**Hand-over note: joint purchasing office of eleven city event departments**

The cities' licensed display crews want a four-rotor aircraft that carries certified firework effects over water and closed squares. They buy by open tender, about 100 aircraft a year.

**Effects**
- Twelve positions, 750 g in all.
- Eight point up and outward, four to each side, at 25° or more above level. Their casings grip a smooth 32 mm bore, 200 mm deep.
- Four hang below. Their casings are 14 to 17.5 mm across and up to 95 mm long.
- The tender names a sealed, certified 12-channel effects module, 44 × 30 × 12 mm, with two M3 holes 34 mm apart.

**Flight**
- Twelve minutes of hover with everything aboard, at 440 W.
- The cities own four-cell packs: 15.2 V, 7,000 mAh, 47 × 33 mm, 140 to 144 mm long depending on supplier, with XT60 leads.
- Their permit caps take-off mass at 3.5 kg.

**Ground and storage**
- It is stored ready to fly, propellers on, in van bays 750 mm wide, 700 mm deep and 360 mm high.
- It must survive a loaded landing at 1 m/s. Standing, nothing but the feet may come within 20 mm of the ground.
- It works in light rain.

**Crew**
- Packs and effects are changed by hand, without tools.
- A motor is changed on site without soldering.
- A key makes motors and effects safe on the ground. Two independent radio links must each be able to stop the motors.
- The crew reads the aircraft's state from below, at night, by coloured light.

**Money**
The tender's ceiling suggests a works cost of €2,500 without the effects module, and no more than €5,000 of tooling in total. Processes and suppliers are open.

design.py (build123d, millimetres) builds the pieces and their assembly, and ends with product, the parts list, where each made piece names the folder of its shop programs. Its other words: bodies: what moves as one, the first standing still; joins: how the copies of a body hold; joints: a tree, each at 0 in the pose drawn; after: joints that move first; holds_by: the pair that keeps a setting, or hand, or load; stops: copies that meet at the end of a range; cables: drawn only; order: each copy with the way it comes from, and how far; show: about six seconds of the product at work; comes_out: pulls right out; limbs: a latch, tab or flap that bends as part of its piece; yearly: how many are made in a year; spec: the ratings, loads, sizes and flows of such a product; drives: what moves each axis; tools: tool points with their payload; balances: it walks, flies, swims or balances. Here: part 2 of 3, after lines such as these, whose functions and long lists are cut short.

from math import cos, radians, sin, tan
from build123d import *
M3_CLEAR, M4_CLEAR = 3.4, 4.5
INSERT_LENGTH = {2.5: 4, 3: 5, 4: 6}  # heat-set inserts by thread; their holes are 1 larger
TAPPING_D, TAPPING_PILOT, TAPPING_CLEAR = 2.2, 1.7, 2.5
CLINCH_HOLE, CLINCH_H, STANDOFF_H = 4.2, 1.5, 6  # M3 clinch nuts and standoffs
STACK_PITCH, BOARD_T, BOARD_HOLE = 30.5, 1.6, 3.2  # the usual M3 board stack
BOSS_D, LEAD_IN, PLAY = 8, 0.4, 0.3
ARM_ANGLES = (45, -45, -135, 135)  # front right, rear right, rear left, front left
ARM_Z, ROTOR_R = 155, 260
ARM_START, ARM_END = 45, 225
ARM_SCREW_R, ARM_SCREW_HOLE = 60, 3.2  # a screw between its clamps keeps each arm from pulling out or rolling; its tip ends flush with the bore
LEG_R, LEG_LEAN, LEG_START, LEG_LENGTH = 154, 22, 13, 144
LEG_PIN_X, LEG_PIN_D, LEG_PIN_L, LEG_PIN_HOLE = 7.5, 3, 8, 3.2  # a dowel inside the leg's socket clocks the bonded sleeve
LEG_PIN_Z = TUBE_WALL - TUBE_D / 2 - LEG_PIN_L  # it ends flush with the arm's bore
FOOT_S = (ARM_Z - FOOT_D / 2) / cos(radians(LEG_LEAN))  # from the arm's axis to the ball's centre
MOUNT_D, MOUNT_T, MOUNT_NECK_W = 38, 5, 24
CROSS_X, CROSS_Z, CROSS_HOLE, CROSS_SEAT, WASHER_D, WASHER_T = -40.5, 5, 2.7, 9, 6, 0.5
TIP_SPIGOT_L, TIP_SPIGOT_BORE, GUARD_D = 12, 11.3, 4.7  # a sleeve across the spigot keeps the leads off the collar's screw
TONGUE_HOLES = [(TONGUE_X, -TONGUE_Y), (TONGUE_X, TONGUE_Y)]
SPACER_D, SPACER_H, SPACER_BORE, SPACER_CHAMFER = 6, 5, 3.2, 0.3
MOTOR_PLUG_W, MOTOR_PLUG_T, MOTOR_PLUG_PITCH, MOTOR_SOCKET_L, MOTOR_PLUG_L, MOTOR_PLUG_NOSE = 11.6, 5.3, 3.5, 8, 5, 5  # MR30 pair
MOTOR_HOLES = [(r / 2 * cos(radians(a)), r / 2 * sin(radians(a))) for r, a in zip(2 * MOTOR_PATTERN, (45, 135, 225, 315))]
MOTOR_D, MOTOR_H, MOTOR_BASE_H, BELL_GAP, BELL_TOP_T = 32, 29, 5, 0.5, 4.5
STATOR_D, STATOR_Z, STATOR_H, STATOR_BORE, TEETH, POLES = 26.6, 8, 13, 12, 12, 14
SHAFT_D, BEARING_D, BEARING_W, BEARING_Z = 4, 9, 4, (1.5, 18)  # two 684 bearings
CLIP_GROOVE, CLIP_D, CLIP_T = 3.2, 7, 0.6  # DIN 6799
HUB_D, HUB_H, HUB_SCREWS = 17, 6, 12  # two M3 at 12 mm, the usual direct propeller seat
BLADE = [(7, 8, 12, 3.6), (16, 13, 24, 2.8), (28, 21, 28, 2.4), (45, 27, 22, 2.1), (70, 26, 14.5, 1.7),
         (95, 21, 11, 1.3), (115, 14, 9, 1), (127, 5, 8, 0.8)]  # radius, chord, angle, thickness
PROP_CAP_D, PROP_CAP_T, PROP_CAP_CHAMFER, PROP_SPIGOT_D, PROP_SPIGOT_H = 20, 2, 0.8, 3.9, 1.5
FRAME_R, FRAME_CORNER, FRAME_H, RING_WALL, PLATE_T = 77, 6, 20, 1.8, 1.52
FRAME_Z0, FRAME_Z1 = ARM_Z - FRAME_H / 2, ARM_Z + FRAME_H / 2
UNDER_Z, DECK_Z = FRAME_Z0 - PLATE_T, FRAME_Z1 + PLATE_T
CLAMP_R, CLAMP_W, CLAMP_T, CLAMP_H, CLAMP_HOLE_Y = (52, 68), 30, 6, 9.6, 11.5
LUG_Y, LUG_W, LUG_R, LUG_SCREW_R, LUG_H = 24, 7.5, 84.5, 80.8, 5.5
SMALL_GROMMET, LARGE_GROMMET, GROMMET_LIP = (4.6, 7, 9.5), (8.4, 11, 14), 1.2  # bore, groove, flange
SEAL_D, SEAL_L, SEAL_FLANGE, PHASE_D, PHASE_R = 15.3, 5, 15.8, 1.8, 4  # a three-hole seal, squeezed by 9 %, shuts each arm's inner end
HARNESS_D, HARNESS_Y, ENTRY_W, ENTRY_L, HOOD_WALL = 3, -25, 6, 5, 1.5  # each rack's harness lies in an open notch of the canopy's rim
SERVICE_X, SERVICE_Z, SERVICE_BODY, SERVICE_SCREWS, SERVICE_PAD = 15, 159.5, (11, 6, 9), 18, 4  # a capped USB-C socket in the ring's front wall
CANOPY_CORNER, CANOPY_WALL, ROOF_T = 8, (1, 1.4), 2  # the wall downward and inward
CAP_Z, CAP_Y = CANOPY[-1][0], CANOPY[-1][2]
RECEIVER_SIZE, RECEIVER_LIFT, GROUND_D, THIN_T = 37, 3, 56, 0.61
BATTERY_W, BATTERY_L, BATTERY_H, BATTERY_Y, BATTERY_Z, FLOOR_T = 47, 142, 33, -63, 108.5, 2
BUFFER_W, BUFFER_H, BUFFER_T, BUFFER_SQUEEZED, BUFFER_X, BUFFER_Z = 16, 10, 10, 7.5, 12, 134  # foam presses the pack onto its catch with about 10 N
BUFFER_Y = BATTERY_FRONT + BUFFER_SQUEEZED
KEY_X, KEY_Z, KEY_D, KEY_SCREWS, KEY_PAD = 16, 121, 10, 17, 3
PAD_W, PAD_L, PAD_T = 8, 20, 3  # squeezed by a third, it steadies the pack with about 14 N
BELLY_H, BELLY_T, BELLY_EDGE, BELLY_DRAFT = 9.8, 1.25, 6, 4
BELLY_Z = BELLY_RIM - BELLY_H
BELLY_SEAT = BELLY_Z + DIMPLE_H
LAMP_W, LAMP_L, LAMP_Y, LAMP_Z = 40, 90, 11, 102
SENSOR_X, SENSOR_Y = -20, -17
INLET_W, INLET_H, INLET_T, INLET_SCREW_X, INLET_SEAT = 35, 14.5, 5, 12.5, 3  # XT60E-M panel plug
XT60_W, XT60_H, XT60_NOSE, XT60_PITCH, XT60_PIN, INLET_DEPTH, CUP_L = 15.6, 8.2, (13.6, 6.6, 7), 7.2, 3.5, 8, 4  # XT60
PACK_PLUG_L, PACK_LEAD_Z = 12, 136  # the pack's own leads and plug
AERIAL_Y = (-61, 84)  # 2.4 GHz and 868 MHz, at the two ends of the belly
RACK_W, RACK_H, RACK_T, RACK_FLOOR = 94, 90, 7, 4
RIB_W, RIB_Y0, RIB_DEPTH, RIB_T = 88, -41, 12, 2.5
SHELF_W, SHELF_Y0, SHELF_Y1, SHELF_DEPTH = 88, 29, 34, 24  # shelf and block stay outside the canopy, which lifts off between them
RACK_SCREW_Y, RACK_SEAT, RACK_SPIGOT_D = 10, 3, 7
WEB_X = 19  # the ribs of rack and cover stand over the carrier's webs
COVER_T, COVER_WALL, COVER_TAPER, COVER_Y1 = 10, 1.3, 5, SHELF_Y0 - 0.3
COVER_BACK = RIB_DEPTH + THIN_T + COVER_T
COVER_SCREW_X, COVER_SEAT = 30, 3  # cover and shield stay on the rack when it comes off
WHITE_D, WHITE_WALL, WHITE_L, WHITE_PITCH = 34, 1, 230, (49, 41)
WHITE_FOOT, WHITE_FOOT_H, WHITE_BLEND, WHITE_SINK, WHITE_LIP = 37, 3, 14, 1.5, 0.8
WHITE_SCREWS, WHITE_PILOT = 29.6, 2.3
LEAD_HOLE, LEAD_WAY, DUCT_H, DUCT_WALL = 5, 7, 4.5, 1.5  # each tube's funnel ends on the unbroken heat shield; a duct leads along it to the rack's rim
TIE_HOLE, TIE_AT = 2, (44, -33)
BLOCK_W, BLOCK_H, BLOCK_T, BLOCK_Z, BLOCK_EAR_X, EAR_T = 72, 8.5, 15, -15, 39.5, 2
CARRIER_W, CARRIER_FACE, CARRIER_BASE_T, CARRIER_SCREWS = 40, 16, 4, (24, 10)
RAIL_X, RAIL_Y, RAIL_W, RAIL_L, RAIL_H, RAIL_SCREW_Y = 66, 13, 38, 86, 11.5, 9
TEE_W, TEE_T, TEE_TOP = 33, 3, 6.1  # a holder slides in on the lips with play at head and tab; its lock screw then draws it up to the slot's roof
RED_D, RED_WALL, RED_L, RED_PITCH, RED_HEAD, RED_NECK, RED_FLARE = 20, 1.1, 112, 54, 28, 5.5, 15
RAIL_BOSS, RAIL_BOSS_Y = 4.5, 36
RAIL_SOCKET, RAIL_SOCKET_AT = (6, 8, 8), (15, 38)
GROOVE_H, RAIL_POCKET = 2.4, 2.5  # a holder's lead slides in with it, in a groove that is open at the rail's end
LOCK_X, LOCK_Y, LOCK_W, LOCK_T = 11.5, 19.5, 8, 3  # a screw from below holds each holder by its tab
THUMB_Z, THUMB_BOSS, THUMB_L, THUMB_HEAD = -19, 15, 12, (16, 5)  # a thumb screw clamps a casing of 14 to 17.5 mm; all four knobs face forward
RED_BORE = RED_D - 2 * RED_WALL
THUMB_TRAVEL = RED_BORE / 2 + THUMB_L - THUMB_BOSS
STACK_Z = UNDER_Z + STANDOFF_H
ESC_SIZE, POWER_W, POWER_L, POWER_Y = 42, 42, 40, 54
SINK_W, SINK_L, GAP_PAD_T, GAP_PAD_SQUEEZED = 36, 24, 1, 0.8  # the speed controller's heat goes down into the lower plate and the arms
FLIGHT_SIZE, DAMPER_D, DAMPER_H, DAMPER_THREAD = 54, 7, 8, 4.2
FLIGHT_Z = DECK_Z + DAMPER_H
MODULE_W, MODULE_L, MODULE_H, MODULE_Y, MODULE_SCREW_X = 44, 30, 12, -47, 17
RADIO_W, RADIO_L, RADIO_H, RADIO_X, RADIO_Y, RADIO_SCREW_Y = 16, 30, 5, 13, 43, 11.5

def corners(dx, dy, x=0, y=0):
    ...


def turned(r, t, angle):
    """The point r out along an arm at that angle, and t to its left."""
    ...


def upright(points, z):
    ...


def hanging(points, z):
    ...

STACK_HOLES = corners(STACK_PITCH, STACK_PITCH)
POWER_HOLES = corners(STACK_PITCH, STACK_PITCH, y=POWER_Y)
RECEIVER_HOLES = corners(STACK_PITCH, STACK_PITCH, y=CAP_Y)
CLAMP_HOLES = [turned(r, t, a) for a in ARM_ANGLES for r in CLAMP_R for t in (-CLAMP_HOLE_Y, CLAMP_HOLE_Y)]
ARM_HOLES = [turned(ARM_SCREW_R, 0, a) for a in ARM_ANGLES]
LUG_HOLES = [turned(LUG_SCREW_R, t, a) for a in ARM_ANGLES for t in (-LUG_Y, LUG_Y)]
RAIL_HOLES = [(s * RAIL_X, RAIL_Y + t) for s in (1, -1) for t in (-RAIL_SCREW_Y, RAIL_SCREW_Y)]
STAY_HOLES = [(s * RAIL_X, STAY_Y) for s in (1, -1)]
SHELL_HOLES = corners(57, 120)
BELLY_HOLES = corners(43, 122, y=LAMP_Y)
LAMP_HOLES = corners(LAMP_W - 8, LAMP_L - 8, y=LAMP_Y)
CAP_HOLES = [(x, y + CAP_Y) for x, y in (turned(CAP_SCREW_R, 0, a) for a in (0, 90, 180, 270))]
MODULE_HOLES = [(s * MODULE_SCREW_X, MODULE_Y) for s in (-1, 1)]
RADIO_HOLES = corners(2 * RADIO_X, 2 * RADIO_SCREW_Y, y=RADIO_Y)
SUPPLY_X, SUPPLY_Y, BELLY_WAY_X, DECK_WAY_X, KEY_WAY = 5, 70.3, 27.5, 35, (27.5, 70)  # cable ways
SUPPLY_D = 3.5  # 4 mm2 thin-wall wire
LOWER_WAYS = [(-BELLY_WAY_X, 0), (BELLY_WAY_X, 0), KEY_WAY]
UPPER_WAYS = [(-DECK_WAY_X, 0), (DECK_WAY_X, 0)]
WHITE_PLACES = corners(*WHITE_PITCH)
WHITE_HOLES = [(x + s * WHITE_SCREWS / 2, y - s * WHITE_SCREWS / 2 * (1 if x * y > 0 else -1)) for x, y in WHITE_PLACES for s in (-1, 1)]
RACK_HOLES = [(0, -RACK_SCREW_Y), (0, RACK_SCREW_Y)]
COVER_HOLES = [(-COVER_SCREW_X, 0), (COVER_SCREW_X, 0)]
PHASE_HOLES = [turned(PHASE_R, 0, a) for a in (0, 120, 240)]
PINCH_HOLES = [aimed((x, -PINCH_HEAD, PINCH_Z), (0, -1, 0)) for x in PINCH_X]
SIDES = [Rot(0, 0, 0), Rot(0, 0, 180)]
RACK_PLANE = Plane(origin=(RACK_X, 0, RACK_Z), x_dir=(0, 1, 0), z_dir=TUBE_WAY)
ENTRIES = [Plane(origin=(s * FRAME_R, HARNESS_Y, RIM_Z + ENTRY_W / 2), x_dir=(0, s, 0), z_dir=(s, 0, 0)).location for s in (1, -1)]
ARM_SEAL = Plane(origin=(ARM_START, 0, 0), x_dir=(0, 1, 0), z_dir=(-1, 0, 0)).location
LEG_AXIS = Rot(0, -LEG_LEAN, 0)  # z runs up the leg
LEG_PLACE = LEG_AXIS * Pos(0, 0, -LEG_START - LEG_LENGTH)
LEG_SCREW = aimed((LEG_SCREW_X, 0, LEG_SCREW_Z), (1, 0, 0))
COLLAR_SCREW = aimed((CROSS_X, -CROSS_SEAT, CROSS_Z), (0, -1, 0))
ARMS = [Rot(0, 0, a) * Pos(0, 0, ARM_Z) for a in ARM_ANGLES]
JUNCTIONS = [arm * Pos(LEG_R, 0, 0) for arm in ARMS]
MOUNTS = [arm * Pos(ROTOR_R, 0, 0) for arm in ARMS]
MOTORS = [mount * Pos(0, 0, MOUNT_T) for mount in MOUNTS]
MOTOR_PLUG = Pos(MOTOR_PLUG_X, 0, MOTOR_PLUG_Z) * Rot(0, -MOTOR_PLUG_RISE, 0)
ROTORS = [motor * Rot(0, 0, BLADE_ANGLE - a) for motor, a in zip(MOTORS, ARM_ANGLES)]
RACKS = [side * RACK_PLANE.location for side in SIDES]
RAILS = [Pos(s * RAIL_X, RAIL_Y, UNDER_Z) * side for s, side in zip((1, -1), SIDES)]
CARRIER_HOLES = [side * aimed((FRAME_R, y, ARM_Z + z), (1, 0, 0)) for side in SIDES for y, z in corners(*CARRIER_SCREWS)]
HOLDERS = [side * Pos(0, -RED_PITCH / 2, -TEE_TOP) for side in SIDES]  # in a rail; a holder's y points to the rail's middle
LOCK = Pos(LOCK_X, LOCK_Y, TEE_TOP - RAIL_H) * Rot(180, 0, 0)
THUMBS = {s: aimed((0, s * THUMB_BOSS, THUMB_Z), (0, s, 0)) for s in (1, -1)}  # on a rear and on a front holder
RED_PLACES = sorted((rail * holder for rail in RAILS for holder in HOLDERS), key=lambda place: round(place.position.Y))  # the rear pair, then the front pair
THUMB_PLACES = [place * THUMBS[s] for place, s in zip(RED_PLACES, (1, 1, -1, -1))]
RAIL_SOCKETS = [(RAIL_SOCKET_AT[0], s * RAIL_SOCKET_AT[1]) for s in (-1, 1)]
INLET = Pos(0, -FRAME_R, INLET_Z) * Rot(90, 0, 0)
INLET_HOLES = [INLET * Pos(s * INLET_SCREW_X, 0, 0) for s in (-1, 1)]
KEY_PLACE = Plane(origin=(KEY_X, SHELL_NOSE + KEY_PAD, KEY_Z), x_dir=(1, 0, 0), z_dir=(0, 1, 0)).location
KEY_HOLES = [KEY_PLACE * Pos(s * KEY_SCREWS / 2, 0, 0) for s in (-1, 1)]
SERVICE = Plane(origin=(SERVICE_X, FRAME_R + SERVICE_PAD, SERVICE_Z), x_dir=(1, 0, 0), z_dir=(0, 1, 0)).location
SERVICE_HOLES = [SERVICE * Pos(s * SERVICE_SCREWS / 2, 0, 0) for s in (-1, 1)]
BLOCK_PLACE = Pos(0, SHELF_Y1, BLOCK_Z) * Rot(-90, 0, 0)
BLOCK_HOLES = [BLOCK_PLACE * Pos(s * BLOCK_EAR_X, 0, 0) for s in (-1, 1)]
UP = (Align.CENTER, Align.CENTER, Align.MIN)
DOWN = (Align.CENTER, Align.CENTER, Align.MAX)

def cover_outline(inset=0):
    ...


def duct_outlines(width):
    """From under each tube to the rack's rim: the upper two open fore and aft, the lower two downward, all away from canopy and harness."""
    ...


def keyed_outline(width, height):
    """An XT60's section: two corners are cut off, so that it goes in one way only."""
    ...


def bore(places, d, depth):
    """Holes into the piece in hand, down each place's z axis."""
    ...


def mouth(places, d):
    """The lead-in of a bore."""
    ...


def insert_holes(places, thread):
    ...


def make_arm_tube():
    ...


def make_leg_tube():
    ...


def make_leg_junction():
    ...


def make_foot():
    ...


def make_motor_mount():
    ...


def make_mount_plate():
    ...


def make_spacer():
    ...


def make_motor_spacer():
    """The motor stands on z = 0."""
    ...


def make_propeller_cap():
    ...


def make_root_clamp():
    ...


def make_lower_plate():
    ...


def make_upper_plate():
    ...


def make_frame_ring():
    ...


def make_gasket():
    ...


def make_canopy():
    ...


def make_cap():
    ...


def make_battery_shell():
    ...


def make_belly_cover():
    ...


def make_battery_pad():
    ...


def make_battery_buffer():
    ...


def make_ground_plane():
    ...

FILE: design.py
# ---------------------------------------------------------------- racks and rails

def make_rack():
    rib_y, rib_h = (RIB_Y0 + SHELF_Y1) / 2, SHELF_Y1 - RIB_Y0
    with BuildPart() as rack:
        Box(RACK_W, RACK_H, RACK_T, align=DOWN)
        chamfer(rack.edges().filter_by(Axis.Z), 1.5)
        chamfer(rack.faces().sort_by(Axis.Z)[-1].edges(), 0.8)
        with BuildSketch(Plane.XY.offset(-RIB_DEPTH)):
            with Locations((0, rib_y)):
                RectangleRounded(RIB_W, rib_h, 3)
        extrude(amount=RIB_DEPTH - RACK_T)
        with Locations((0, (SHELF_Y0 + SHELF_Y1) / 2, -RACK_T)):
            Box(SHELF_W, SHELF_Y1 - SHELF_Y0, SHELF_DEPTH - RACK_T, align=DOWN)
        with BuildSketch(Plane.XZ.offset(-SHELF_Y1)):  # a window under the block saves weight and drains the shelf
            with Locations((0, -(RIB_DEPTH + SHELF_DEPTH) / 2 + 0.5)):
                RectangleRounded(BLOCK_W - 12, 8, 2)
        extrude(amount=SHELF_Y1 - SHELF_Y0, mode=Mode.SUBTRACT)
        with BuildSketch(Plane.XY.offset(-RIB_DEPTH)):  # room for screw heads
            with Locations((0, (RIB_Y0 + COVER_Y1) / 2)):
                RectangleRounded(RIB_W - 2 * RIB_T, COVER_Y1 - RIB_Y0 - RIB_T - 1, 2)
            SlotCenterToCenter(2 * RACK_SCREW_Y, 11, rotation=90, mode=Mode.SUBTRACT)
            Rectangle(2 * WEB_X, RIB_T, mode=Mode.SUBTRACT)
            with Locations((-WEB_X, 0), (WEB_X, 0)):
                Rectangle(COVER_WALL, RACK_H, mode=Mode.SUBTRACT)
            with Locations(*COVER_HOLES):
                Circle(3, mode=Mode.SUBTRACT)
        extrude(amount=RIB_DEPTH - RACK_FLOOR, mode=Mode.SUBTRACT)
        with Locations(*upright(RACK_HOLES, -RIB_DEPTH)):
            Cylinder(RACK_SPIGOT_D / 2, 2.5, align=DOWN)
        with BuildSketch(Plane.XY.offset(-RIB_DEPTH)):
            add(duct_outlines(LEAD_WAY + 2 * DUCT_WALL))
        extrude(amount=RIB_DEPTH - RACK_FLOOR)
        with Locations(*WHITE_PLACES):
            Box(WHITE_FOOT + 2 * PLAY, WHITE_FOOT + 2 * PLAY, WHITE_SINK, align=DOWN, mode=Mode.SUBTRACT)
        with Locations(*upright(WHITE_PLACES, -RIB_DEPTH)):  # funnels
            throat, rim = LEAD_WAY / 2, WHITE_D / 2 - WHITE_WALL
            Cone(throat + 1.8, rim + 1.8, RIB_DEPTH - WHITE_SINK, align=UP)
            Cone(throat, rim, RIB_DEPTH - WHITE_SINK, align=UP, mode=Mode.SUBTRACT)
        with BuildSketch(Plane.XY.offset(-RIB_DEPTH)):
            add(duct_outlines(LEAD_WAY - 0.4))
        extrude(amount=DUCT_H, mode=Mode.SUBTRACT)
        bore(hanging(COVER_HOLES, -RIB_DEPTH), TAPPING_PILOT, RIB_DEPTH - RACK_FLOOR)
        bore([Pos(*TIE_AT, 0)], TIE_HOLE, RACK_FLOOR)
        bore(upright(WHITE_HOLES, 0), BOARD_HOLE, RACK_FLOOR)
        bore(hanging(WHITE_HOLES, -SHELF_DEPTH), 6.2, SHELF_DEPTH - RACK_FLOOR)
        bore(upright(RACK_HOLES, 0), M4_CLEAR, RIB_DEPTH + 3)
        bore(upright(RACK_HOLES, 0), 8.5, RACK_SEAT)
        bore(BLOCK_HOLES, TAPPING_PILOT, SHELF_Y1 - SHELF_Y0)
    return rack.part


def make_heat_shield():
    with BuildPart() as shield:
        with BuildSketch():
            add(cover_outline())
            with Locations(*RACK_HOLES):
                Circle(RACK_SPIGOT_D / 2 + PLAY, mode=Mode.SUBTRACT)
            with Locations(*COVER_HOLES):
                Circle(TAPPING_CLEAR / 2, mode=Mode.SUBTRACT)
        extrude(amount=THIN_T)
    return shield.part


def make_back_cover():
    """Its rim lies on z = 0."""
    with BuildPart() as room:
        loft([cover_outline(COVER_WALL + 0.5), Pos(0, 0, COVER_WALL - COVER_T) * cover_outline(COVER_TAPER + COVER_WALL - 0.3)])
        with BuildSketch():
            SlotCenterToCenter(2 * RACK_SCREW_Y, 11, rotation=90)
            with Locations((-WEB_X, 0), (WEB_X, 0)):
                Rectangle(COVER_WALL, RACK_H)
        extrude(amount=-COVER_T, mode=Mode.SUBTRACT)
    with BuildPart() as cover:
        loft([cover_outline(), Pos(0, 0, -COVER_T) * cover_outline(COVER_TAPER)])
        add(room.part, mode=Mode.SUBTRACT)
        with Locations(*COVER_HOLES):
            Cylinder(3.6, COVER_T, align=DOWN)
        bore(upright(COVER_HOLES, 0), TAPPING_CLEAR, COVER_T)
        bore(hanging(COVER_HOLES, -COVER_T), 5, COVER_T - COVER_SEAT)
        bore(upright(RACK_HOLES, 0), M4_CLEAR, COVER_T)
        bore(upright(RACK_HOLES, 0), RACK_SPIGOT_D + 2 * PLAY, 2.5)
        mouth(upright(RACK_HOLES, 0), RACK_SPIGOT_D + 2 * PLAY)
    return cover.part


def make_rack_carrier():
    def on_rack(y, depth=0):
        point = RACK_PLANE.from_local_coords((0, y, -COVER_BACK - depth))
        return (point.X, point.Z)

    with BuildPart() as carrier:
        with BuildSketch(Plane.XZ):
            Polygon((FRAME_R, FRAME_Z0), (FRAME_R + 14, FRAME_Z0), on_rack(-CARRIER_FACE, 9), on_rack(-CARRIER_FACE),
                    on_rack(CARRIER_FACE), (FRAME_R + CARRIER_BASE_T, FRAME_Z1), (FRAME_R, FRAME_Z1), align=None)
        extrude(amount=CARRIER_W / 2, both=True)
        with Locations(*[(FRAME_R + CARRIER_BASE_T, s * CARRIER_SCREWS[0] / 2, ARM_Z) for s in (-1, 1)]):  # bays for the driver
            Box(40, 12, 50, align=(Align.MIN, Align.CENTER, Align.CENTER), mode=Mode.SUBTRACT)
        bore([hole * Pos(0, 0, CARRIER_BASE_T) for hole in CARRIER_HOLES[:4]], M3_CLEAR, CARRIER_BASE_T)
        insert_holes([RACKS[0] * hole for hole in upright(RACK_HOLES, -COVER_BACK)], 4)
    return carrier.part


def make_white_tube():
    with BuildPart() as tube:
        with BuildSketch():
            Circle(WHITE_D / 2)
            Circle(WHITE_D / 2 - WHITE_WALL, mode=Mode.SUBTRACT)
        extrude(amount=WHITE_SINK + WHITE_L)
    return tube.part


def make_tube_foot():
    """A square that blends into the tube; it stands on z = 0."""
    socket, square_h = WHITE_D + PLAY, WHITE_SINK + WHITE_FOOT_H
    neck, top = socket + 2 * WHITE_LIP, square_h + WHITE_BLEND
    with BuildPart() as foot:
        with BuildSketch():
            RectangleRounded(WHITE_FOOT, WHITE_FOOT, 1)
        extrude(amount=square_h)
        with BuildSketch(Plane.XY.offset(square_h)):
            RectangleRounded(WHITE_FOOT, WHITE_FOOT, 1)
        with BuildSketch(Plane.XY.offset(top)):
            RectangleRounded(neck, neck, neck / 2 - 0.3)
        loft()
        bore([Pos(0, 0, top)], socket, top)
        mouth(hanging([(0, 0)], 0), socket)
        bore(hanging(corners(WHITE_SCREWS, WHITE_SCREWS), 0), WHITE_PILOT, 7.5)
    return foot.part


def make_drop_rail():
    """Its top is z = 0, and +x is outboard."""
    slot_l, groove_l = RAIL_L / 2 - (RED_PITCH - RED_HEAD) / 2, (RAIL_L - RED_PITCH + LEAD_HOLE) / 2
    (inner_x, inner_y), (clamp_x, clamp_y) = [turned(r, -CLAMP_HOLE_Y, 45) for r in CLAMP_R]
    with BuildPart() as rail:
        Box(RAIL_W, RAIL_L, RAIL_H, align=DOWN)
        with BuildSketch(Plane.XY.offset(-RAIL_H)):  # bosses stiffen the slots' open ends
            with Locations((RAIL_W / 2, -RAIL_BOSS_Y), (RAIL_W / 2, RAIL_BOSS_Y)):
                Polygon((0, -7), (RAIL_BOSS, -4.5), (RAIL_BOSS, 4.5), (0, 7), align=None)
        extrude(amount=RAIL_H)
        for end in (-1, 1):  # a T-slot from each end
            with Locations((0, end * (RAIL_L - slot_l) / 2, -TEE_TOP)):
                Box(TEE_W + 2 * PLAY, slot_l, TEE_T + PLAY, align=DOWN, mode=Mode.SUBTRACT)
                Box(RED_HEAD + 2 * PLAY, slot_l, RAIL_H, align=DOWN, mode=Mode.SUBTRACT)
            with Locations((0, end * (RAIL_L - groove_l) / 2, -TEE_TOP)):
                Box(LEAD_HOLE, groove_l, GROOVE_H, align=UP, mode=Mode.SUBTRACT)
        with BuildSketch():  # pockets clear the clamp and stay nuts
            with Locations(*[(-2, s * (clamp_y - RAIL_Y + 1)) for s in (-1, 1)]):
                RectangleRounded(2 * (RAIL_X - clamp_x) + 6, 25, 3)
            with Locations((-11, 0), (11, 0)):
                RectangleRounded(10, 22, 3)
            with Locations(*[(inner_x - RAIL_X, s * (inner_y + t * RAIL_Y)) for s in (-1, 1) for t in (-1, 1)]):
                Circle(3.6)
        extrude(amount=-RAIL_POCKET, mode=Mode.SUBTRACT)
        with BuildSketch():  # windows beside the lock screws save weight and drain those pockets
            with Locations((11, 4.5), (-11, -4.5)):
                RectangleRounded(10, 13, 3)
        extrude(amount=-RAIL_H, mode=Mode.SUBTRACT)
        with Locations(*RAIL_SOCKETS):
            Box(RAIL_SOCKET[0] + PLAY, RAIL_SOCKET[1] + PLAY, 1, align=DOWN, mode=Mode.SUBTRACT)
        bore(upright([(0, -RAIL_SCREW_Y), (0, RAIL_SCREW_Y)], 0), 4, 9)
        insert_holes([holder * LOCK for holder in HOLDERS], 3)
    return rail.part


def red_holder(thumb):
    """The top of its T-head is z = 0."""
    with BuildPart() as holder:
        Box(TEE_W, RED_HEAD, TEE_T, align=DOWN)
        chamfer(holder.edges().filter_by(Axis.Z), 1)
        with BuildSketch():
            RectangleRounded(RED_HEAD, RED_HEAD, 1)
        extrude(amount=-RED_NECK)
        with BuildSketch(Plane.XY.offset(-RED_NECK)):
            RectangleRounded(RED_HEAD, RED_HEAD, 1)
        with BuildSketch(Plane.XY.offset(-RED_NECK - RED_FLARE)):
            RectangleRounded(RED_D - 0.6, RED_D - 0.6, RED_D / 2 - 0.6)
        loft()
        Cylinder(RED_D / 2, RED_L, align=DOWN)
        with BuildSketch(Plane.XY.offset(LOCK.position.Z)):  # tab of the lock screw
            SlotCenterPoint((LOCK_X, LOCK_Y - LOCK_W / 2 - 1), (LOCK_X, LOCK_Y), LOCK_W)
        extrude(amount=-LOCK_T)
        with Locations(thumb):
            Cylinder(BOSS_D / 2, THUMB_BOSS, align=DOWN)
        bore(hanging([(0, 0)], -RED_L), RED_BORE, RED_L - TEE_T)
        mouth(hanging([(0, 0)], -RED_L), RED_BORE)
        bore([Pos(0, 0, 0)], LEAD_HOLE, TEE_T)
        bore([LOCK * Pos(0, 0, LOCK_T)], M3_CLEAR, LOCK_T)
        bore([thumb], 4, THUMB_BOSS)
    return holder.part


def make_red_holder():
    """A rear holder: its knob is on the side of its tab."""
    return red_holder(THUMBS[1])


def make_front_holder():
    return red_holder(THUMBS[-1])


# ---------------------------------------------------------------- boards

def bare_board(width, length, holes, hole_d=BOARD_HOLE):
    with BuildPart() as board:
        with BuildSketch():
            RectangleRounded(width, length, 3)
            with Locations(*holes):
                Circle(hole_d / 2, mode=Mode.SUBTRACT)
        extrude(amount=BOARD_T)
    return board.part


def make_power_board():
    blank = bare_board(POWER_W, POWER_L, STACK_HOLES)
    with BuildPart() as board:
        add(blank)
        bore(upright(corners(2 * SUPPLY_X, 2 * (SUPPLY_Y - POWER_Y)), BOARD_T), SUPPLY_D, BOARD_T)  # the heavy leads are soldered in here
    return board.part


def make_flight_board():
    return bare_board(FLIGHT_SIZE, FLIGHT_SIZE, STACK_HOLES)


def make_lamp_board():
    return bare_board(LAMP_W, LAMP_L, [(x, y - LAMP_Y) for x, y in LAMP_HOLES], 2.7)


# ---------------------------------------------------------------- bought units

def make_motor_base():
    with BuildPart() as base:
        Cylinder(MOTOR_D / 2, MOTOR_BASE_H, align=UP)
        top = BEARING_Z[1] + BEARING_W
        Cylinder(STATOR_BORE / 2, top, align=UP)
        bore([Pos(0, 0, top)], BEARING_D - 1, top)
        bore([Pos(0, 0, top)], BEARING_D, BEARING_W)
        bore(hanging([(0, 0)], 0), BEARING_D, BEARING_Z[0] + BEARING_W)
        bore(upright(MOTOR_HOLES, MOTOR_BASE_H), 3, MOTOR_BASE_H)
    return base.part


def make_motor_stator():
    with BuildPart() as stator:
        with BuildSketch(Plane.XY.offset(STATOR_Z)):
            Circle(STATOR_D / 2)
            Circle(STATOR_D / 2 - 1, mode=Mode.SUBTRACT)
            with PolarLocations(STATOR_D / 2, TEETH, start_angle=180 / TEETH):
                Rectangle(4, 1.4, mode=Mode.SUBTRACT)
            Circle(STATOR_BORE / 2 + 1.5)
            with PolarLocations(10, TEETH):
                Rectangle(5.6, 1.8)
            Circle(STATOR_BORE / 2, mode=Mode.SUBTRACT)
        extrude(amount=STATOR_H)
        with BuildSketch(Plane.YZ.offset(7.8)):
            with Locations((0, STATOR_Z + STATOR_H / 2)):
                SlotOverall(STATOR_H + 3.4, 3.8, rotation=90)
        coil = extrude(amount=4.2, mode=Mode.PRIVATE)
        with PolarLocations(0, TEETH):
            add(coil)
    return stator.part


def make_motor_rotor():
    rim_z, top_z = MOTOR_BASE_H + BELL_GAP, MOTOR_H - BELL_TOP_T
    with BuildPart() as rotor:
        with Locations((0, 0, rim_z)):
            Cylinder(MOTOR_D / 2, MOTOR_H - rim_z, align=UP)
        fillet(rotor.edges().filter_by(GeomType.CIRCLE).sort_by(Axis.Z)[-1], 1.2)
        bore(hanging([(0, 0)], rim_z), MOTOR_D - 2, top_z - rim_z)
        with BuildSketch(Plane.XY.offset(MOTOR_H - 3.6)):  # seam between can and end bell
            Circle(MOTOR_D / 2 + 1)
            Circle(MOTOR_D / 2 - 0.3, mode=Mode.SUBTRACT)
        extrude(amount=0.4, mode=Mode.SUBTRACT)
        with BuildSketch(Plane.XY.offset(STATOR_Z)):  # magnets
            with PolarLocations(STATOR_D / 2 + 1.1, POLES):
                Rectangle(1.6, 4.6)
        extrude(amount=STATOR_H)
        with BuildSketch(Plane.XY.offset(top_z)):  # vents
            with PolarLocations(11.6, 6, start_angle=30):
                SlotOverall(8, 3.6, rotation=90)
        extrude(amount=BELL_TOP_T, mode=Mode.SUBTRACT)
        with Locations((0, 0, 0.2)):
            Cylinder(SHAFT_D / 2, MOTOR_H + 3.8, align=UP)
        with Locations((0, 0, top_z)):
            Cylinder(2.7, top_z - BEARING_Z[1] - BEARING_W, align=DOWN)
        with BuildSketch(Plane.XY.offset(BEARING_Z[0])):
            Circle(SHAFT_D)
            Circle(CLIP_GROOVE / 2, mode=Mode.SUBTRACT)
        extrude(amount=-CLIP_T, mode=Mode.SUBTRACT)
        bore(upright([(-HUB_SCREWS / 2, 0), (HUB_SCREWS / 2, 0)], MOTOR_H), 3, BELL_TOP_T)
    return rotor.part


def make_ring(outer, inner, height):
    """A bearing's ring, a washer or a standoff, standing on z = 0."""
    with BuildPart() as ring:
        Cylinder(outer / 2, height, align=UP)
        bore([Pos(0, 0, height)], inner, height)
    return ring.part


def make_circlip():
    with BuildPart() as clip:
        with BuildSketch():
            Circle(CLIP_D / 2)
            Circle(CLIP_GROOVE / 2, mode=Mode.SUBTRACT)
            Polygon((0, 0), (CLIP_D, -6), (CLIP_D, 6), align=None, mode=Mode.SUBTRACT)
        extrude(amount=CLIP_T)
    return clip.part


def make_propeller(hand=1):
    """hand 1 turns anticlockwise, -1 clockwise."""
    with BuildPart() as blade:
        for radius, chord, angle, thick in BLADE:
            with BuildSketch(Plane.YZ.offset(radius)):
                with BuildLine(Pos(0, HUB_H / 2) * Rot(0, 0, hand * angle)):
                    nose, tail = (hand * chord / 2, 0), (-hand * chord / 2, 0)
                    Spline(nose, (hand * chord * 0.3, thick * 0.6), (0, thick * 0.65), tail)
                    Spline(nose, (hand * chord * 0.3, -thick * 0.35), (0, -thick * 0.3), tail)
                make_face()
        loft()
    with BuildPart() as propeller:
        Cylinder(HUB_D / 2, HUB_H, align=UP)
        with PolarLocations(0, 2):
            add(blade.part)
        bore([Pos(0, 0, HUB_H)], SHAFT_D + 0.05, HUB_H)
        bore(upright([(-HUB_SCREWS / 2, 0), (HUB_SCREWS / 2, 0)], HUB_H), BOARD_HOLE, HUB_H)
    return propeller.part


def make_battery():
    with BuildPart() as battery:
        with BuildSketch(Plane.XZ):
            with Locations((0, BATTERY_H / 2)):
                RectangleRounded(BATTERY_W, BATTERY_H, 3)
        extrude(amount=-BATTERY_L)
        fillet(battery.edges().group_by(Axis.Y)[0] + battery.edges().group_by(Axis.Y)[-1], 1)
    return battery.part


def make_power_inlet():
    """The back of its flange lies on z = 0; y is up."""
    width, height, depth = XT60_NOSE
    pins = [(-XT60_PITCH / 2, 0), (XT60_PITCH / 2, 0)]
    with BuildPart() as inlet:
        with BuildSketch():
            RectangleRounded(INLET_W, INLET_H - 3, 1.5)
            RectangleRounded(XT60_W + 3.4, INLET_H, 1)
        extrude(amount=INLET_T)
        chamfer(inlet.faces().sort_by(Axis.Z)[-1].edges(), 0.5)
        Box(XT60_W, XT60_H, INLET_DEPTH, align=DOWN)
        extrude(Pos(0, 0, INLET_T) * keyed_outline(width, height), depth + 0.5, dir=(0, 0, -1), mode=Mode.SUBTRACT)
        with Locations(*upright(pins, -INLET_DEPTH - CUP_L)):
            Cylinder(XT60_PIN / 2, CUP_L + INLET_DEPTH + INLET_T - 1, align=UP)
        screws = upright([(-INLET_SCREW_X, 0), (INLET_SCREW_X, 0)], INLET_T)
        bore(screws, 2.7, INLET_T)
        bore(screws, 5.2, INLET_T - INLET_SEAT)
    return inlet.part


def make_battery_plug():
    """Its shoulder lies on z = 0."""
    width, height, depth = XT60_NOSE
    with BuildPart() as plug:
        extrude(keyed_outline(XT60_W, XT60_H), PACK_PLUG_L, dir=(0, 0, 1))
        extrude(keyed_outline(width - 0.2, height - 0.2), depth, dir=(0, 0, -1))
        bore(hanging([(-XT60_PITCH / 2, 0), (XT60_PITCH / 2, 0)], -depth), XT60_PIN, depth)
    return plug.part


def make_key_switch():
    with BuildPart() as switch:
        with BuildSketch():
            SlotCenterToCenter(KEY_SCREWS, 6)
            Circle(KEY_D / 2 + 1.5)
        extrude(amount=EAR_T)
        Cylinder(KEY_D / 2, 16, align=DOWN)
        Cylinder(KEY_D / 2, 7, align=UP)
        Box(1.6, 7, 14, align=UP)
        bore(upright([(-KEY_SCREWS / 2, 0), (KEY_SCREWS / 2, 0)], EAR_T), TAPPING_CLEAR, EAR_T)
    return switch.part

def make_service_socket():
    with BuildPart() as socket:
        with BuildSketch():
            RectangleRounded(SERVICE_SCREWS + 6, 9, 2)
        extrude(amount=EAR_T)
        Box(*SERVICE_BODY, align=DOWN)
        with BuildSketch(Plane.XY.offset(EAR_T)):  # its rubber cap
            SlotOverall(12, 6.5)
        extrude(amount=2)
        bore(upright([(-SERVICE_SCREWS / 2, 0), (SERVICE_SCREWS / 2, 0)], EAR_T), TAPPING_CLEAR, EAR_T)
    return socket.part


def make_speed_controller():
    board = bare_board(ESC_SIZE, ESC_SIZE, STACK_HOLES)
    with BuildPart() as unit:
        add(board)
        Box(SINK_W, SINK_L, STACK_Z - FRAME_Z0 - GAP_PAD_SQUEEZED, align=DOWN)  # heat spreader under the transistors
        with Locations((0, 0, BOARD_T)):
            with GridLocations(6.5, 7, 4, 3):
                Box(5, 6, 1.2, align=UP)
    return unit.part


def make_receiver():
    board = bare_board(RECEIVER_SIZE, RECEIVER_SIZE, STACK_HOLES)
    with BuildPart() as unit:
        add(board)
        with Locations((0, 0, BOARD_T)):
            Box(17, 22, 2.4, align=UP)
        Box(7, 4.5, 2.5, align=DOWN)
    return unit.part


def make_patch_antenna():
    with BuildPart() as antenna:
        for size, height in ((25, 4), (18, 7)):
            with BuildSketch():
                RectangleRounded(size, size, 3)
            extrude(amount=height)
    return antenna.part


def make_radio():
    with BuildPart() as radio:
        Box(RADIO_W, RADIO_L, BOARD_T, align=UP)
        Box(RADIO_W - 1, RADIO_L - 14, RADIO_H, align=UP)
        bore(upright([(0, -RADIO_SCREW_Y), (0, RADIO_SCREW_Y)], BOARD_T), BOARD_HOLE, BOARD_T)
    return radio.part


def make_effects_module():
    """A sealed, certified unit: only its case is drawn."""
    with BuildPart() as module:
        with BuildSketch():
            RectangleRounded(MODULE_W, MODULE_L, 3)
        extrude(amount=MODULE_H)
        chamfer(module.faces().sort_by(Axis.Z)[-1].edges(), 1)
        bore(upright([(x, 0) for x, y in MODULE_HOLES], MODULE_H), M3_CLEAR, MODULE_H)
    return module.part


def make_connector_block():
    with BuildPart() as block:
        Box(BLOCK_W, BLOCK_T, BLOCK_H, align=UP)
        with BuildSketch(Plane.XZ):  # seam between body and front
            Rectangle(BLOCK_W + 2, BLOCK_H + 1, align=(Align.CENTER, Align.MIN))
            Rectangle(BLOCK_W - 1.2, BLOCK_H - 0.6, align=(Align.CENTER, Align.MIN), mode=Mode.SUBTRACT)
        extrude(amount=0.4, both=True, mode=Mode.SUBTRACT)
        Box(2 * BLOCK_EAR_X + 6, 7, EAR_T, align=UP)
        with Locations((0, -2, BLOCK_H)):  # spring levers
            with GridLocations(BLOCK_W / 8.5, 0, 8, 1):
                Box(4.5, 8, 2.5, align=UP)
        bore(upright([(-BLOCK_EAR_X, 0), (BLOCK_EAR_X, 0)], EAR_T), TAPPING_CLEAR, EAR_T)
    return block.part


def make_box(width, length, height):
    """A strip aerial, a gap pad or a small socket."""
    with BuildPart() as unit:
        with BuildSketch():
            RectangleRounded(width, length, 0.8)
        extrude(amount=height)
    return unit.part


def make_height_sensor():
    with BuildPart() as sensor:
        Box(10, 26, 1.2, align=DOWN)
        Box(7, 14, 3, align=DOWN)
        bore(hanging([(0, -3.5), (0, 3.5)], -3), 4, 0.5)
    return sensor.part


def make_damper():
    with BuildPart() as damper:
        Cylinder(DAMPER_D / 2, DAMPER_H, align=UP)
        Cylinder(1.5, DAMPER_THREAD, align=DOWN)
        bore([Pos(0, 0, DAMPER_H)], 3, DAMPER_THREAD)
    return damper.part


def make_grommet(inner, groove, flange, slit=0):
    """A slit one is laid round its leads after their plugs have passed the plate."""
    with BuildPart() as grommet:
        Cylinder(groove / 2, PLATE_T, align=UP)
        Cylinder(flange / 2, GROMMET_LIP, align=DOWN)
        with Locations((0, 0, PLATE_T)):
            Cylinder(flange / 2, GROMMET_LIP, align=UP)
        bore([Pos(0, 0, PLATE_T + GROMMET_LIP)], inner, PLATE_T + 2 * GROMMET_LIP)
        if slit:
            Box(slit, flange, 4 * PLATE_T, align=(Align.CENTER, Align.MIN, Align.CENTER), mode=Mode.SUBTRACT)
    return grommet.part


def make_arm_seal():
    """It is pushed into the arm up to its flange, which lies on z = 0."""
    with BuildPart() as seal:
        Cylinder(SEAL_D / 2, SEAL_L, align=DOWN)
        Cylinder(SEAL_FLANGE / 2, GROMMET_LIP, align=UP)
        bore(upright(PHASE_HOLES, GROMMET_LIP), PHASE_D, SEAL_L + GROMMET_LIP)
    return seal.part


def make_cable_entry():
    """Slit underneath, so that the harness is laid in with its plug on."""
    with BuildPart() as entry:
        with BuildSketch():
            Rectangle(ENTRY_W, ENTRY_W)
            Circle(HARNESS_D / 2, mode=Mode.SUBTRACT)
            Rectangle(0.2, ENTRY_W, align=(Align.CENTER, Align.MAX), mode=Mode.SUBTRACT)
        extrude(amount=-ENTRY_L)
    return entry.part


def make_motor_socket():
    """The arm's half; the halves meet at x = 0."""
    with BuildPart() as socket:
        with BuildSketch(Plane.YZ):
            SlotOverall(MOTOR_PLUG_W, MOTOR_PLUG_T)
        extrude(amount=-MOTOR_SOCKET_L)
        with BuildSketch(Plane.YZ):
            SlotOverall(MOTOR_PLUG_W - 1.4, MOTOR_PLUG_T - 1.4)
        extrude(amount=-MOTOR_PLUG_NOSE - 0.5, mode=Mode.SUBTRACT)
    return socket.part


def make_motor_plug():
    with BuildPart() as plug:
        with BuildSketch(Plane.YZ):
            SlotOverall(MOTOR_PLUG_W, MOTOR_PLUG_T)
        extrude(amount=MOTOR_PLUG_L)
        with BuildSketch(Plane.YZ):
            SlotOverall(MOTOR_PLUG_W - 1.4, MOTOR_PLUG_T - 1.4)
        extrude(amount=-MOTOR_PLUG_NOSE)
    return plug.part


def make_thumb_screw():
    across, high = THUMB_HEAD
    with BuildPart() as screw:
        with BuildSketch():
            Circle(across / 2)
            with PolarLocations(across / 2 + 0.5, 12):
                Circle(1.3, mode=Mode.SUBTRACT)
        extrude(amount=high)
        Cylinder(1.5, THUMB_L, align=DOWN)
    return screw.part


# ---------------------------------------------------------------- standard parts

HEADS = {("ISO7380", 2.5): (4.7, 1.4, 1.5), ("ISO7380", 3): (5.7, 1.65, 2), ("TAPPING", 2.9): (5.5, 2.4, 3),
         ("ISO4762", 2.5): (4.5, 2.5, 2), ("ISO7045", 4): (8, 3.1, 4.4), ("TAPPING", TAPPING_D): (4.2, 1.8, 2)}  # across, high, recess


def make_screw(standard, d, length):
    across, high, recess = HEADS[standard, d]
    with BuildPart() as screw:
        Cylinder(across / 2, high, align=UP)
        fillet(screw.edges().filter_by(GeomType.CIRCLE).sort_by(Axis.Z)[-1], high * (0.1 if standard == "ISO4762" else 0.8))
        Cylinder(d / 2, length, align=DOWN)
        with BuildSketch(Plane.XY.offset(high)):
            if standard in ("ISO7045", "TAPPING"):
                Rectangle(recess, recess / 4)
                Rectangle(recess / 4, recess)
            else:
                RegularPolygon(recess / 2, 6, major_radius=False)
        extrude(amount=-0.6 * high, mode=Mode.SUBTRACT)
    return screw.part


def make_insert(thread):
    with BuildPart() as insert:
        Cylinder((thread + 1) / 2, INSERT_LENGTH[thread], align=DOWN)
        bore([Pos(0, 0, 0)], thread, INSERT_LENGTH[thread])
    return insert.part


def make_clinch_nut():
    with BuildPart() as nut:
        Cylinder(3.15, CLINCH_H, align=UP)
        Cylinder(CLINCH_HOLE / 2, 0.9, align=DOWN)
        bore([Pos(0, 0, CLINCH_H)], 3, CLINCH_H + 0.9)
    return nut.part


def make_collar_nut():
    with BuildPart() as nut:
        with BuildSketch():
            RegularPolygon(2.5, 6, major_radius=False)
            Circle(1.25, mode=Mode.SUBTRACT)
        extrude(amount=2)
        with Locations((0, 0, 2)):  # the nylon ring's collar
            Cone(2.35, 2, 0.75, align=UP)
        bore([Pos(0, 0, 2.75)], 2.5, 2.75)
    return nut.part


def make_pin(d, length):
    with BuildPart() as pin:
        Cylinder(d / 2, length, align=UP)
    return pin.part


# ---------------------------------------------------------------- assembly

def placed(piece, places):
    return [place * piece for place in places]


def each(frames, places):
    return [frame * place for frame in frames for place in places]


def lifted(places, z):
    return [place * Pos(0, 0, z) for place in places]


if __name__ == "__main__":
    m3 = {length: make_screw("ISO7380", 3, length) for length in (5, 6, 8, 10, 12, 16, 25, 30)}
    tapping = {length: make_screw("TAPPING", TAPPING_D, length) for length in (6.5, 9.5)}
    insert = {thread: make_insert(thread) for thread in INSERT_LENGTH}
    clinch_nut, spacer, clamp = make_clinch_nut(), make_spacer(), make_root_clamp()
    clamp_places = [Pos(r, 0, 0) * Rot(0, 90, 0) * Rot(0, 0, 90) for r in CLAMP_R]
    hub_holes = [(-HUB_SCREWS / 2, 0), (HUB_SCREWS / 2, 0)]
    bearings = [Pos(0, 0, z) for z in BEARING_Z]
    receiver_z = CAP_Z + RECEIVER_LIFT
    ground_z = receiver_z + BOARD_T + SPACER_H
    here = Location()

    assembly = Compound(children=[
        Pos(0, 0, UNDER_Z) * make_lower_plate(),  # Lower plate-1
        Pos(0, 0, FRAME_Z1) * make_upper_plate(),  # Upper plate-1
        here * make_frame_ring(),  # Frame ring-1
        *placed(clamp, each(ARMS, [p * Pos(0, -FRAME_H / 2, 0) for p in clamp_places])),  # Root clamp
        *placed(clamp, each(ARMS, [p * Rot(0, 0, 180) * Pos(0, -FRAME_H / 2, 0) for p in clamp_places])),  # Root clamp
        *placed(clinch_nut, hanging(CLAMP_HOLES + STAY_HOLES, UNDER_Z)),  # Clamp nut
        *placed(m3[25], upright(CLAMP_HOLES + STAY_HOLES, DECK_Z)),  # Clamp screw
        *placed(make_ring(CLINCH_HOLE, 3, STANDOFF_H), upright(STACK_HOLES + POWER_HOLES, UNDER_Z)),  # Standoff
        *placed(clinch_nut, hanging(STACK_HOLES + MODULE_HOLES + RADIO_HOLES, FRAME_Z1)),  # Deck nut
        *placed(make_grommet(*SMALL_GROMMET, slit=0.2), upright(LOWER_WAYS, UNDER_Z)),  # Small grommet
        *placed(make_grommet(*LARGE_GROMMET), upright(UPPER_WAYS, FRAME_Z1)),  # Large grommet

        *placed(make_arm_tube(), ARMS),  # Arm tube
        *placed(make_arm_seal(), each(ARMS, [ARM_SEAL])),  # Arm seal
        *placed(clinch_nut, upright(ARM_HOLES, DECK_Z)),  # Arm nut
        *placed(m3[6], upright(ARM_HOLES, DECK_Z + CLINCH_H)),  # Arm screw
        *placed(make_leg_junction(), JUNCTIONS),  # Leg junction
        *placed(make_pin(LEG_PIN_D, LEG_PIN_L), each(JUNCTIONS, [Pos(LEG_PIN_X, 0, LEG_PIN_Z)])),  # Leg pin
        *placed(tapping[9.5], each(JUNCTIONS, PINCH_HOLES)),  # Junction screw
        *placed(make_leg_tube(), each(JUNCTIONS, [LEG_PLACE])),  # Leg tube
        *placed(tapping[9.5], each(JUNCTIONS, [LEG_SCREW])),  # Leg screw
        *placed(make_foot(), each(JUNCTIONS, [LEG_AXIS * Pos(0, 0, -FOOT_S)])),  # Ball foot
        *placed(make_motor_mount(), MOUNTS),  # Motor mount
        *placed(make_ring(WASHER_D, CROSS_HOLE, WASHER_T), each(MOUNTS, [COLLAR_SCREW])),  # Collar washer
        *placed(make_screw("ISO4762", 2.5, 22), each(MOUNTS, lifted([COLLAR_SCREW], WASHER_T))),  # Collar screw
        *placed(make_collar_nut(), each(MOUNTS, [Pos(CROSS_X, CROSS_SEAT, CROSS_Z) * Rot(-90, 0, 0)])),  # Collar nut
        *placed(make_motor_spacer(), each(MOUNTS, upright(MOTOR_HOLES, MOUNT_T))),  # Motor spacer
        *placed(make_mount_plate(), lifted(MOUNTS, -SPACER_H - PLATE_T)),  # Mount plate
        *placed(m3[16], each(MOUNTS, hanging(MOTOR_HOLES, -SPACER_H - PLATE_T))),  # Motor screw
        *placed(tapping[9.5], each(MOUNTS, hanging(TONGUE_HOLES, -SPACER_H - PLATE_T))),  # Tongue screw
        *placed(make_motor_socket(), each(MOUNTS, [MOTOR_PLUG])),  # Motor socket
        *placed(make_motor_plug(), each(MOUNTS, [MOTOR_PLUG])),  # Motor plug

        *placed(make_motor_base(), MOTORS),  # Motor base
        *placed(make_motor_stator(), MOTORS),  # Motor stator
        *placed(make_motor_rotor(), ROTORS),  # Motor rotor
        *placed(make_ring(BEARING_D, 5.7, BEARING_W), each(MOTORS, bearings)),  # Motor bearing outer
        *placed(make_ring(5.6, SHAFT_D, BEARING_W), each(ROTORS, bearings)),  # Motor bearing inner
        *placed(make_circlip(), lifted(ROTORS, BEARING_Z[0] - CLIP_T)),  # Motor circlip
        *placed(make_propeller(1), lifted(ROTORS[::2], MOTOR_H)),  # Propeller CCW
        *placed(make_propeller(-1), lifted(ROTORS[1::2], MOTOR_H)),  # Propeller CW
        *placed(make_propeller_cap(), lifted(ROTORS, MOTOR_H + HUB_H)),  # Propeller cap
        *placed(m3[12], each(ROTORS, upright(hub_holes, MOTOR_H + HUB_H + PROP_CAP_T))),  # Propeller screw

        here * make_battery_shell(),  # Battery shell-1
        *placed(insert[3], upright(SHELL_HOLES, UNDER_Z)),  # Shell insert
        *placed(m3[6], upright(SHELL_HOLES, FRAME_Z0)),  # Shell screw
        Pos(0, BATTERY_Y, BATTERY_Z) * make_battery(),  # Battery-1
        Pos(0, 0, UNDER_Z - PAD_T) * make_battery_pad(),  # Battery pad-1
        Pos(BUFFER_X, BUFFER_Y, BUFFER_Z) * Rot(90, 0, 0) * make_battery_buffer(),  # Battery buffer-1
        INLET * Pos(0, 0, INLET_T) * make_battery_plug(),  # Battery plug-1
        KEY_PLACE * make_key_switch(),  # Safety key switch-1
        *placed(tapping[6.5], lifted(KEY_HOLES, EAR_T)),  # Key screw
        Pos(0, LAMP_Y, LAMP_Z) * Rot(0, 180, 0) * make_lamp_board(),  # Lamp board-1
        *placed(tapping[6.5], hanging(LAMP_HOLES, LAMP_Z - BOARD_T)),  # Lamp screw
        here * make_belly_cover(),  # Belly cover-1
        *placed(insert[3], hanging(BELLY_HOLES, BELLY_SEAT + BELLY_T)),  # Belly insert
        *placed(m3[6], hanging(BELLY_HOLES, BELLY_SEAT)),  # Belly screw
        Pos(SENSOR_X, SENSOR_Y, BELLY_Z) * make_height_sensor(),  # Height sensor-1
        *placed(make_box(36, 6, 1), upright([(0, y) for y in AERIAL_Y], BELLY_Z + BELLY_T)),  # Radio aerial
        INLET * make_power_inlet(),  # Power inlet-1
        *placed(insert[2.5], INLET_HOLES),  # Inlet insert
        *placed(make_screw("ISO7380", 2.5, 8), lifted(INLET_HOLES, INLET_SEAT)),  # Inlet screw
        SERVICE * make_service_socket(),  # Service socket-1
        *placed(tapping[6.5], lifted(SERVICE_HOLES, EAR_T)),  # Service screw

        Pos(0, 0, FRAME_Z0) * make_box(SINK_W, SINK_L, GAP_PAD_T),  # Thermal pad-1
        Pos(0, 0, STACK_Z) * make_speed_controller(),  # Speed controller-1
        Pos(0, POWER_Y, STACK_Z) * make_power_board(),  # Power board-1
        *placed(m3[6], upright(STACK_HOLES + POWER_HOLES, STACK_Z + BOARD_T)),  # Board screw
        *placed(make_damper(), upright(STACK_HOLES, DECK_Z)),  # Damper
        Pos(0, 0, FLIGHT_Z) * make_flight_board(),  # Flight board-1
        *placed(m3[5], upright(STACK_HOLES, FLIGHT_Z + BOARD_T)),  # Flight screw
        Pos(0, MODULE_Y, DECK_Z) * make_effects_module(),  # Effects module-1
        *placed(m3[16], upright(MODULE_HOLES, DECK_Z + MODULE_H)),  # Module screw
        Pos(-RADIO_X, RADIO_Y, DECK_Z) * make_radio(),  # Main radio-1
        Pos(RADIO_X, RADIO_Y, DECK_Z) * make_radio(),  # Backup radio-1
        *placed(m3[5], upright(RADIO_HOLES, DECK_Z + BOARD_T)),  # Radio screw

        Pos(0, 0, DECK_Z) * make_gasket(),  # Canopy gasket-1
        here * make_canopy(),  # Canopy-1
        *placed(make_cable_entry(), ENTRIES),  # Cable entry
        *placed(insert[2.5], upright(LUG_HOLES, FRAME_Z1)),  # Lug insert
        *placed(make_screw("ISO7380", 2.5, 10), upright(LUG_HOLES, FRAME_Z1 + LUG_H)),  # Lug screw
        *placed(insert[3], upright(RECEIVER_HOLES, receiver_z)),  # Receiver insert
        Pos(0, CAP_Y, receiver_z) * make_receiver(),  # Satellite receiver-1
        *placed(spacer, upright(RECEIVER_HOLES, receiver_z + BOARD_T)),  # Spacer
        Pos(0, CAP_Y, ground_z) * make_ground_plane(),  # Ground plane-1
        *placed(m3[12], upright(RECEIVER_HOLES, ground_z + THIN_T)),  # Receiver screw
        Pos(0, CAP_Y, ground_z + THIN_T) * make_patch_antenna(),  # Patch antenna-1
        Pos(0, CAP_Y, CAP_Z) * make_cap(),  # Top cap-1
        *placed(tapping[6.5], hanging(CAP_HOLES, CAP_Z - ROOF_T)),  # Cap screw

        *placed(make_rack_carrier(), SIDES),  # Rack carrier
        *placed(insert[3], CARRIER_HOLES),  # Ring insert
        *placed(m3[10], lifted(CARRIER_HOLES, CARRIER_BASE_T)),  # Carrier screw
        *placed(insert[4], each(RACKS, upright(RACK_HOLES, -COVER_BACK))),  # Carrier insert
        *placed(make_back_cover(), lifted(RACKS, -RIB_DEPTH - THIN_T)),  # Back cover
        *placed(make_heat_shield(), lifted(RACKS, -RIB_DEPTH - THIN_T)),  # Heat shield
        *placed(make_rack(), RACKS),  # Rack
        *placed(make_screw("ISO7045", 4, 25), each(RACKS, upright(RACK_HOLES, -RACK_SEAT))),  # Rack screw
        *placed(tapping[9.5], each(RACKS, hanging(COVER_HOLES, -RIB_DEPTH - THIN_T - COVER_SEAT))),  # Cover screw
        *placed(make_white_tube(), each(RACKS, upright(WHITE_PLACES, -WHITE_SINK))),  # White tube
        *placed(make_tube_foot(), each(RACKS, upright(WHITE_PLACES, -WHITE_SINK))),  # Tube foot
        *placed(make_screw("TAPPING", 2.9, 9.5), each(RACKS, hanging(WHITE_HOLES, -RACK_FLOOR))),  # Tube screw
        *placed(make_connector_block(), each(RACKS, [BLOCK_PLACE])),  # Connector block
        *placed(tapping[6.5], each(RACKS, lifted(BLOCK_HOLES, EAR_T))),  # Block screw

        *placed(make_drop_rail(), RAILS),  # Drop rail
        *placed(insert[3], upright(RAIL_HOLES, UNDER_Z)),  # Rail insert
        *placed(m3[30], upright(RAIL_HOLES, DECK_Z)),  # Rail screw
        *placed(make_red_holder(), RED_PLACES[:2]),  # Red holder
        *placed(make_front_holder(), RED_PLACES[2:]),  # Front holder
        *placed(insert[3], THUMB_PLACES),  # Holder insert
        *placed(make_thumb_screw(), lifted(THUMB_PLACES, THUMB_TRAVEL)),  # Thumb screw
        *placed(insert[3], each(each(RAILS, HOLDERS), [LOCK])),  # Lock insert
        *placed(m3[8], each(RED_PLACES, lifted([LOCK], LOCK_T))),  # Lock screw
        *placed(make_box(*RAIL_SOCKET), each(RAILS, upright(RAIL_SOCKETS, -1))),  # Rail socket
    ])

# ---------------------------------------------------------------- product

def copies(piece, first, last=None):
    return [f"{piece}-{k}" for k in range(first, (last or first) + 1)]


def nth(piece, k, count=1):
    """The copies that belong to arm, rack or rail k (from 0), which has count of them."""
    return copies(piece, k * count + 1, (k + 1) * count)


def point(place, x=0, y=0, z=0):
    return [round(v, 2) for v in (place * Pos(x, y, z)).position]


def way(place, x=0, y=0, z=1):
    return [round(v, 5) + 0.0 for v in (place * Pos(x, y, z)).position - place.position]


def put(names, direction=None, travel=25):
    names = [names] if isinstance(names, str) else names
    return {"put": names, "from": list(direction), "travel": travel} if direction else {"put": names}


def made(name, material, finish, **more):
    return {name: {"folder": name.lower().replace(" ", "_"), "material": material, "finish": finish, **more}}


def unit(name, sold_as, finish, grams, **more):
    return {name: {"bought": sold_as, "finish": finish, "grams": grams, **more}}


def standard(sold_as, *names, finish="blackened steel"):
    return {name: {"bought": sold_as, "finish": finish} for name in names}


def tapped(holes, top, depth):
    return [{"male": False, "d": 3, "pitch": 0.5, "from": [x, y, top], "to": [x, y, top - depth]} for x, y in holes]


def cable(d, colour, *stations, frame=Location(), body="airframe"):
    """Stations are a point and the way in which the cable runs there."""
    return {"d": d, "finish": f"{colour} rubber",
            "through": [[body, point(frame, *at), way(frame, *Vector(heading).normalized())] for at, heading in stations]}


def sided(s, *stations):
    """Stations of the right side, mirrored to the left for s = -1."""
    return [((s * x, y, z), (s * a, b, c)) for (x, y, z), (a, b, c) in stations]


def arm_steps(k):
    out, left, leg = way(ARMS[k], 1, 0, 0), way(ARMS[k], 0, 1, 0), way(JUNCTIONS[k] * LEG_AXIS, 0, 0, -1)
    right = [-v for v in left]
    return {"group": f"arm {k + 1}", "steps": [
        put(nth("Arm tube", k)), put(nth("Leg junction", k), out, 100), put(nth("Leg pin", k), BELOW), put(nth("Junction screw", k, 2), right),
        put(nth("Leg tube", k), leg, 35), put(nth("Leg screw", k), out), put(nth("Ball foot", k), leg, 30),
        put(nth("Motor mount", k), out), put(nth("Motor spacer", k, 4), BELOW), put(nth("Motor socket", k), ABOVE), put(nth("Arm seal", k), [-v for v in out]),
        put(nth("Collar nut", k), left), put(nth("Collar washer", k), right), put(nth("Collar screw", k), right, 30),
        put(MOTOR_FIXED[k] + MOTOR_TURNING[k] + nth("Motor plug", k), way(MOUNTS[k] * MOTOR_PLUG, 1, 0, 0), 50),
        put(nth("Mount plate", k), BELOW), put(nth("Motor screw", k, 4) + nth("Tongue screw", k, 2), BELOW)]}


def rack_steps(k):
    back, top = way(RACKS[k], 0, 0, -1), way(RACKS[k], 0, 1, 0)
    return [{"group": f"rack {k + 1}", "steps": [
        put(nth("Rack", k)), put(nth("Tube foot", k, 4), way(RACKS[k])), put(nth("Tube screw", k, 8), back, 40), put(nth("White tube", k, 4), way(RACKS[k])),
        put(nth("Connector block", k), top), put(nth("Block screw", k, 2), top),
        put(nth("Heat shield", k), back), put(nth("Back cover", k), back), put(nth("Cover screw", k, 2), back)]},
        {"group": f"carrier {k + 1}", "steps": [put(nth("Rack carrier", k)), put(nth("Carrier insert", k, 2), way(RACKS[k]))]},
        put(f"@carrier {k + 1}", way(SIDES[k], 1, 0, 0)), put(nth("Carrier screw", k, 4), way(SIDES[k], 1, 0, 0), 40),
        put(f"@rack {k + 1}", way(RACKS[k]), 40), put(nth("Rack screw", k, 2), way(RACKS[k]), 260)]


def holder_steps(n):
    return [{"group": f"holder {n + 1}", "steps": [put(RED_NAMES[n]), put(nth("Holder insert", n), AHEAD), put(nth("Thumb screw", n), AHEAD)]},
            put(f"@holder {n + 1}", way(RED_PLACES[n], 0, -1, 0), 45), put(nth("Lock screw", n), BELOW, 120)]


def rail_steps(k):
    return [{"group": f"rail {k + 1}", "steps": [
        put(nth("Drop rail", k)), put(nth("Rail insert", k, 2), ABOVE), put(nth("Lock insert", k, 2), BELOW), put(nth("Rail socket", k, 2), ABOVE)]},
        put(f"@rail {k + 1}", BELOW, 60), put(nth("Rail screw", k, 2), ABOVE, 35)]


def motor_leads(k):
    """Three phases, from the motor's base to its plug, and from the socket through the arm and its seal to the speed controller."""
    side = 1 if ARM_ANGLES[k] in (45, -135) else -1  # which way the controller's edge with this arm's pads lies
    plug, leads = Pos(ROTOR_R, 0, 0) * MOTOR_PLUG, []
    down = way(plug, -1, 0, 0)
    for n, (pass_y, pass_z) in enumerate(PHASE_HOLES):
        pad_r, pad_t = turned(ESC_SIZE / 2 - 2, 1.5 + 4.3 * (n if side < 0 else 2 - n), -45)
        y, colour = (1 - n) * MOTOR_PLUG_PITCH, "yellow" if n == 1 else "black"
        leads.append(cable(PHASE_D, colour, (point(plug, MOTOR_PLUG_L + 6, y, -0.3), down), (point(plug, MOTOR_PLUG_L, y), down), frame=ARMS[k]))
        leads.append(cable(PHASE_D, colour, (point(plug, -MOTOR_SOCKET_L, y), down), ((ROTOR_R + CROSS_X, 0.8 * y, 1), (-1, 0, -0.3)),
                           ((ARM_END - TIP_SPIGOT_L - 2, 0.8 * y, 0), LEFT),
                           ((LEG_R + 20, pass_y, -pass_z), LEFT), ((ARM_SCREW_R + 10, pass_y, -pass_z), LEFT), ((ARM_START - 2, pass_y, -pass_z), LEFT),
                           ((pad_r, side * pad_t, BOARD_TOP + PHASE_D / 2 - ARM_Z), (-1, -side * 0.2, -0.1)), frame=ARMS[k]))
    return leads
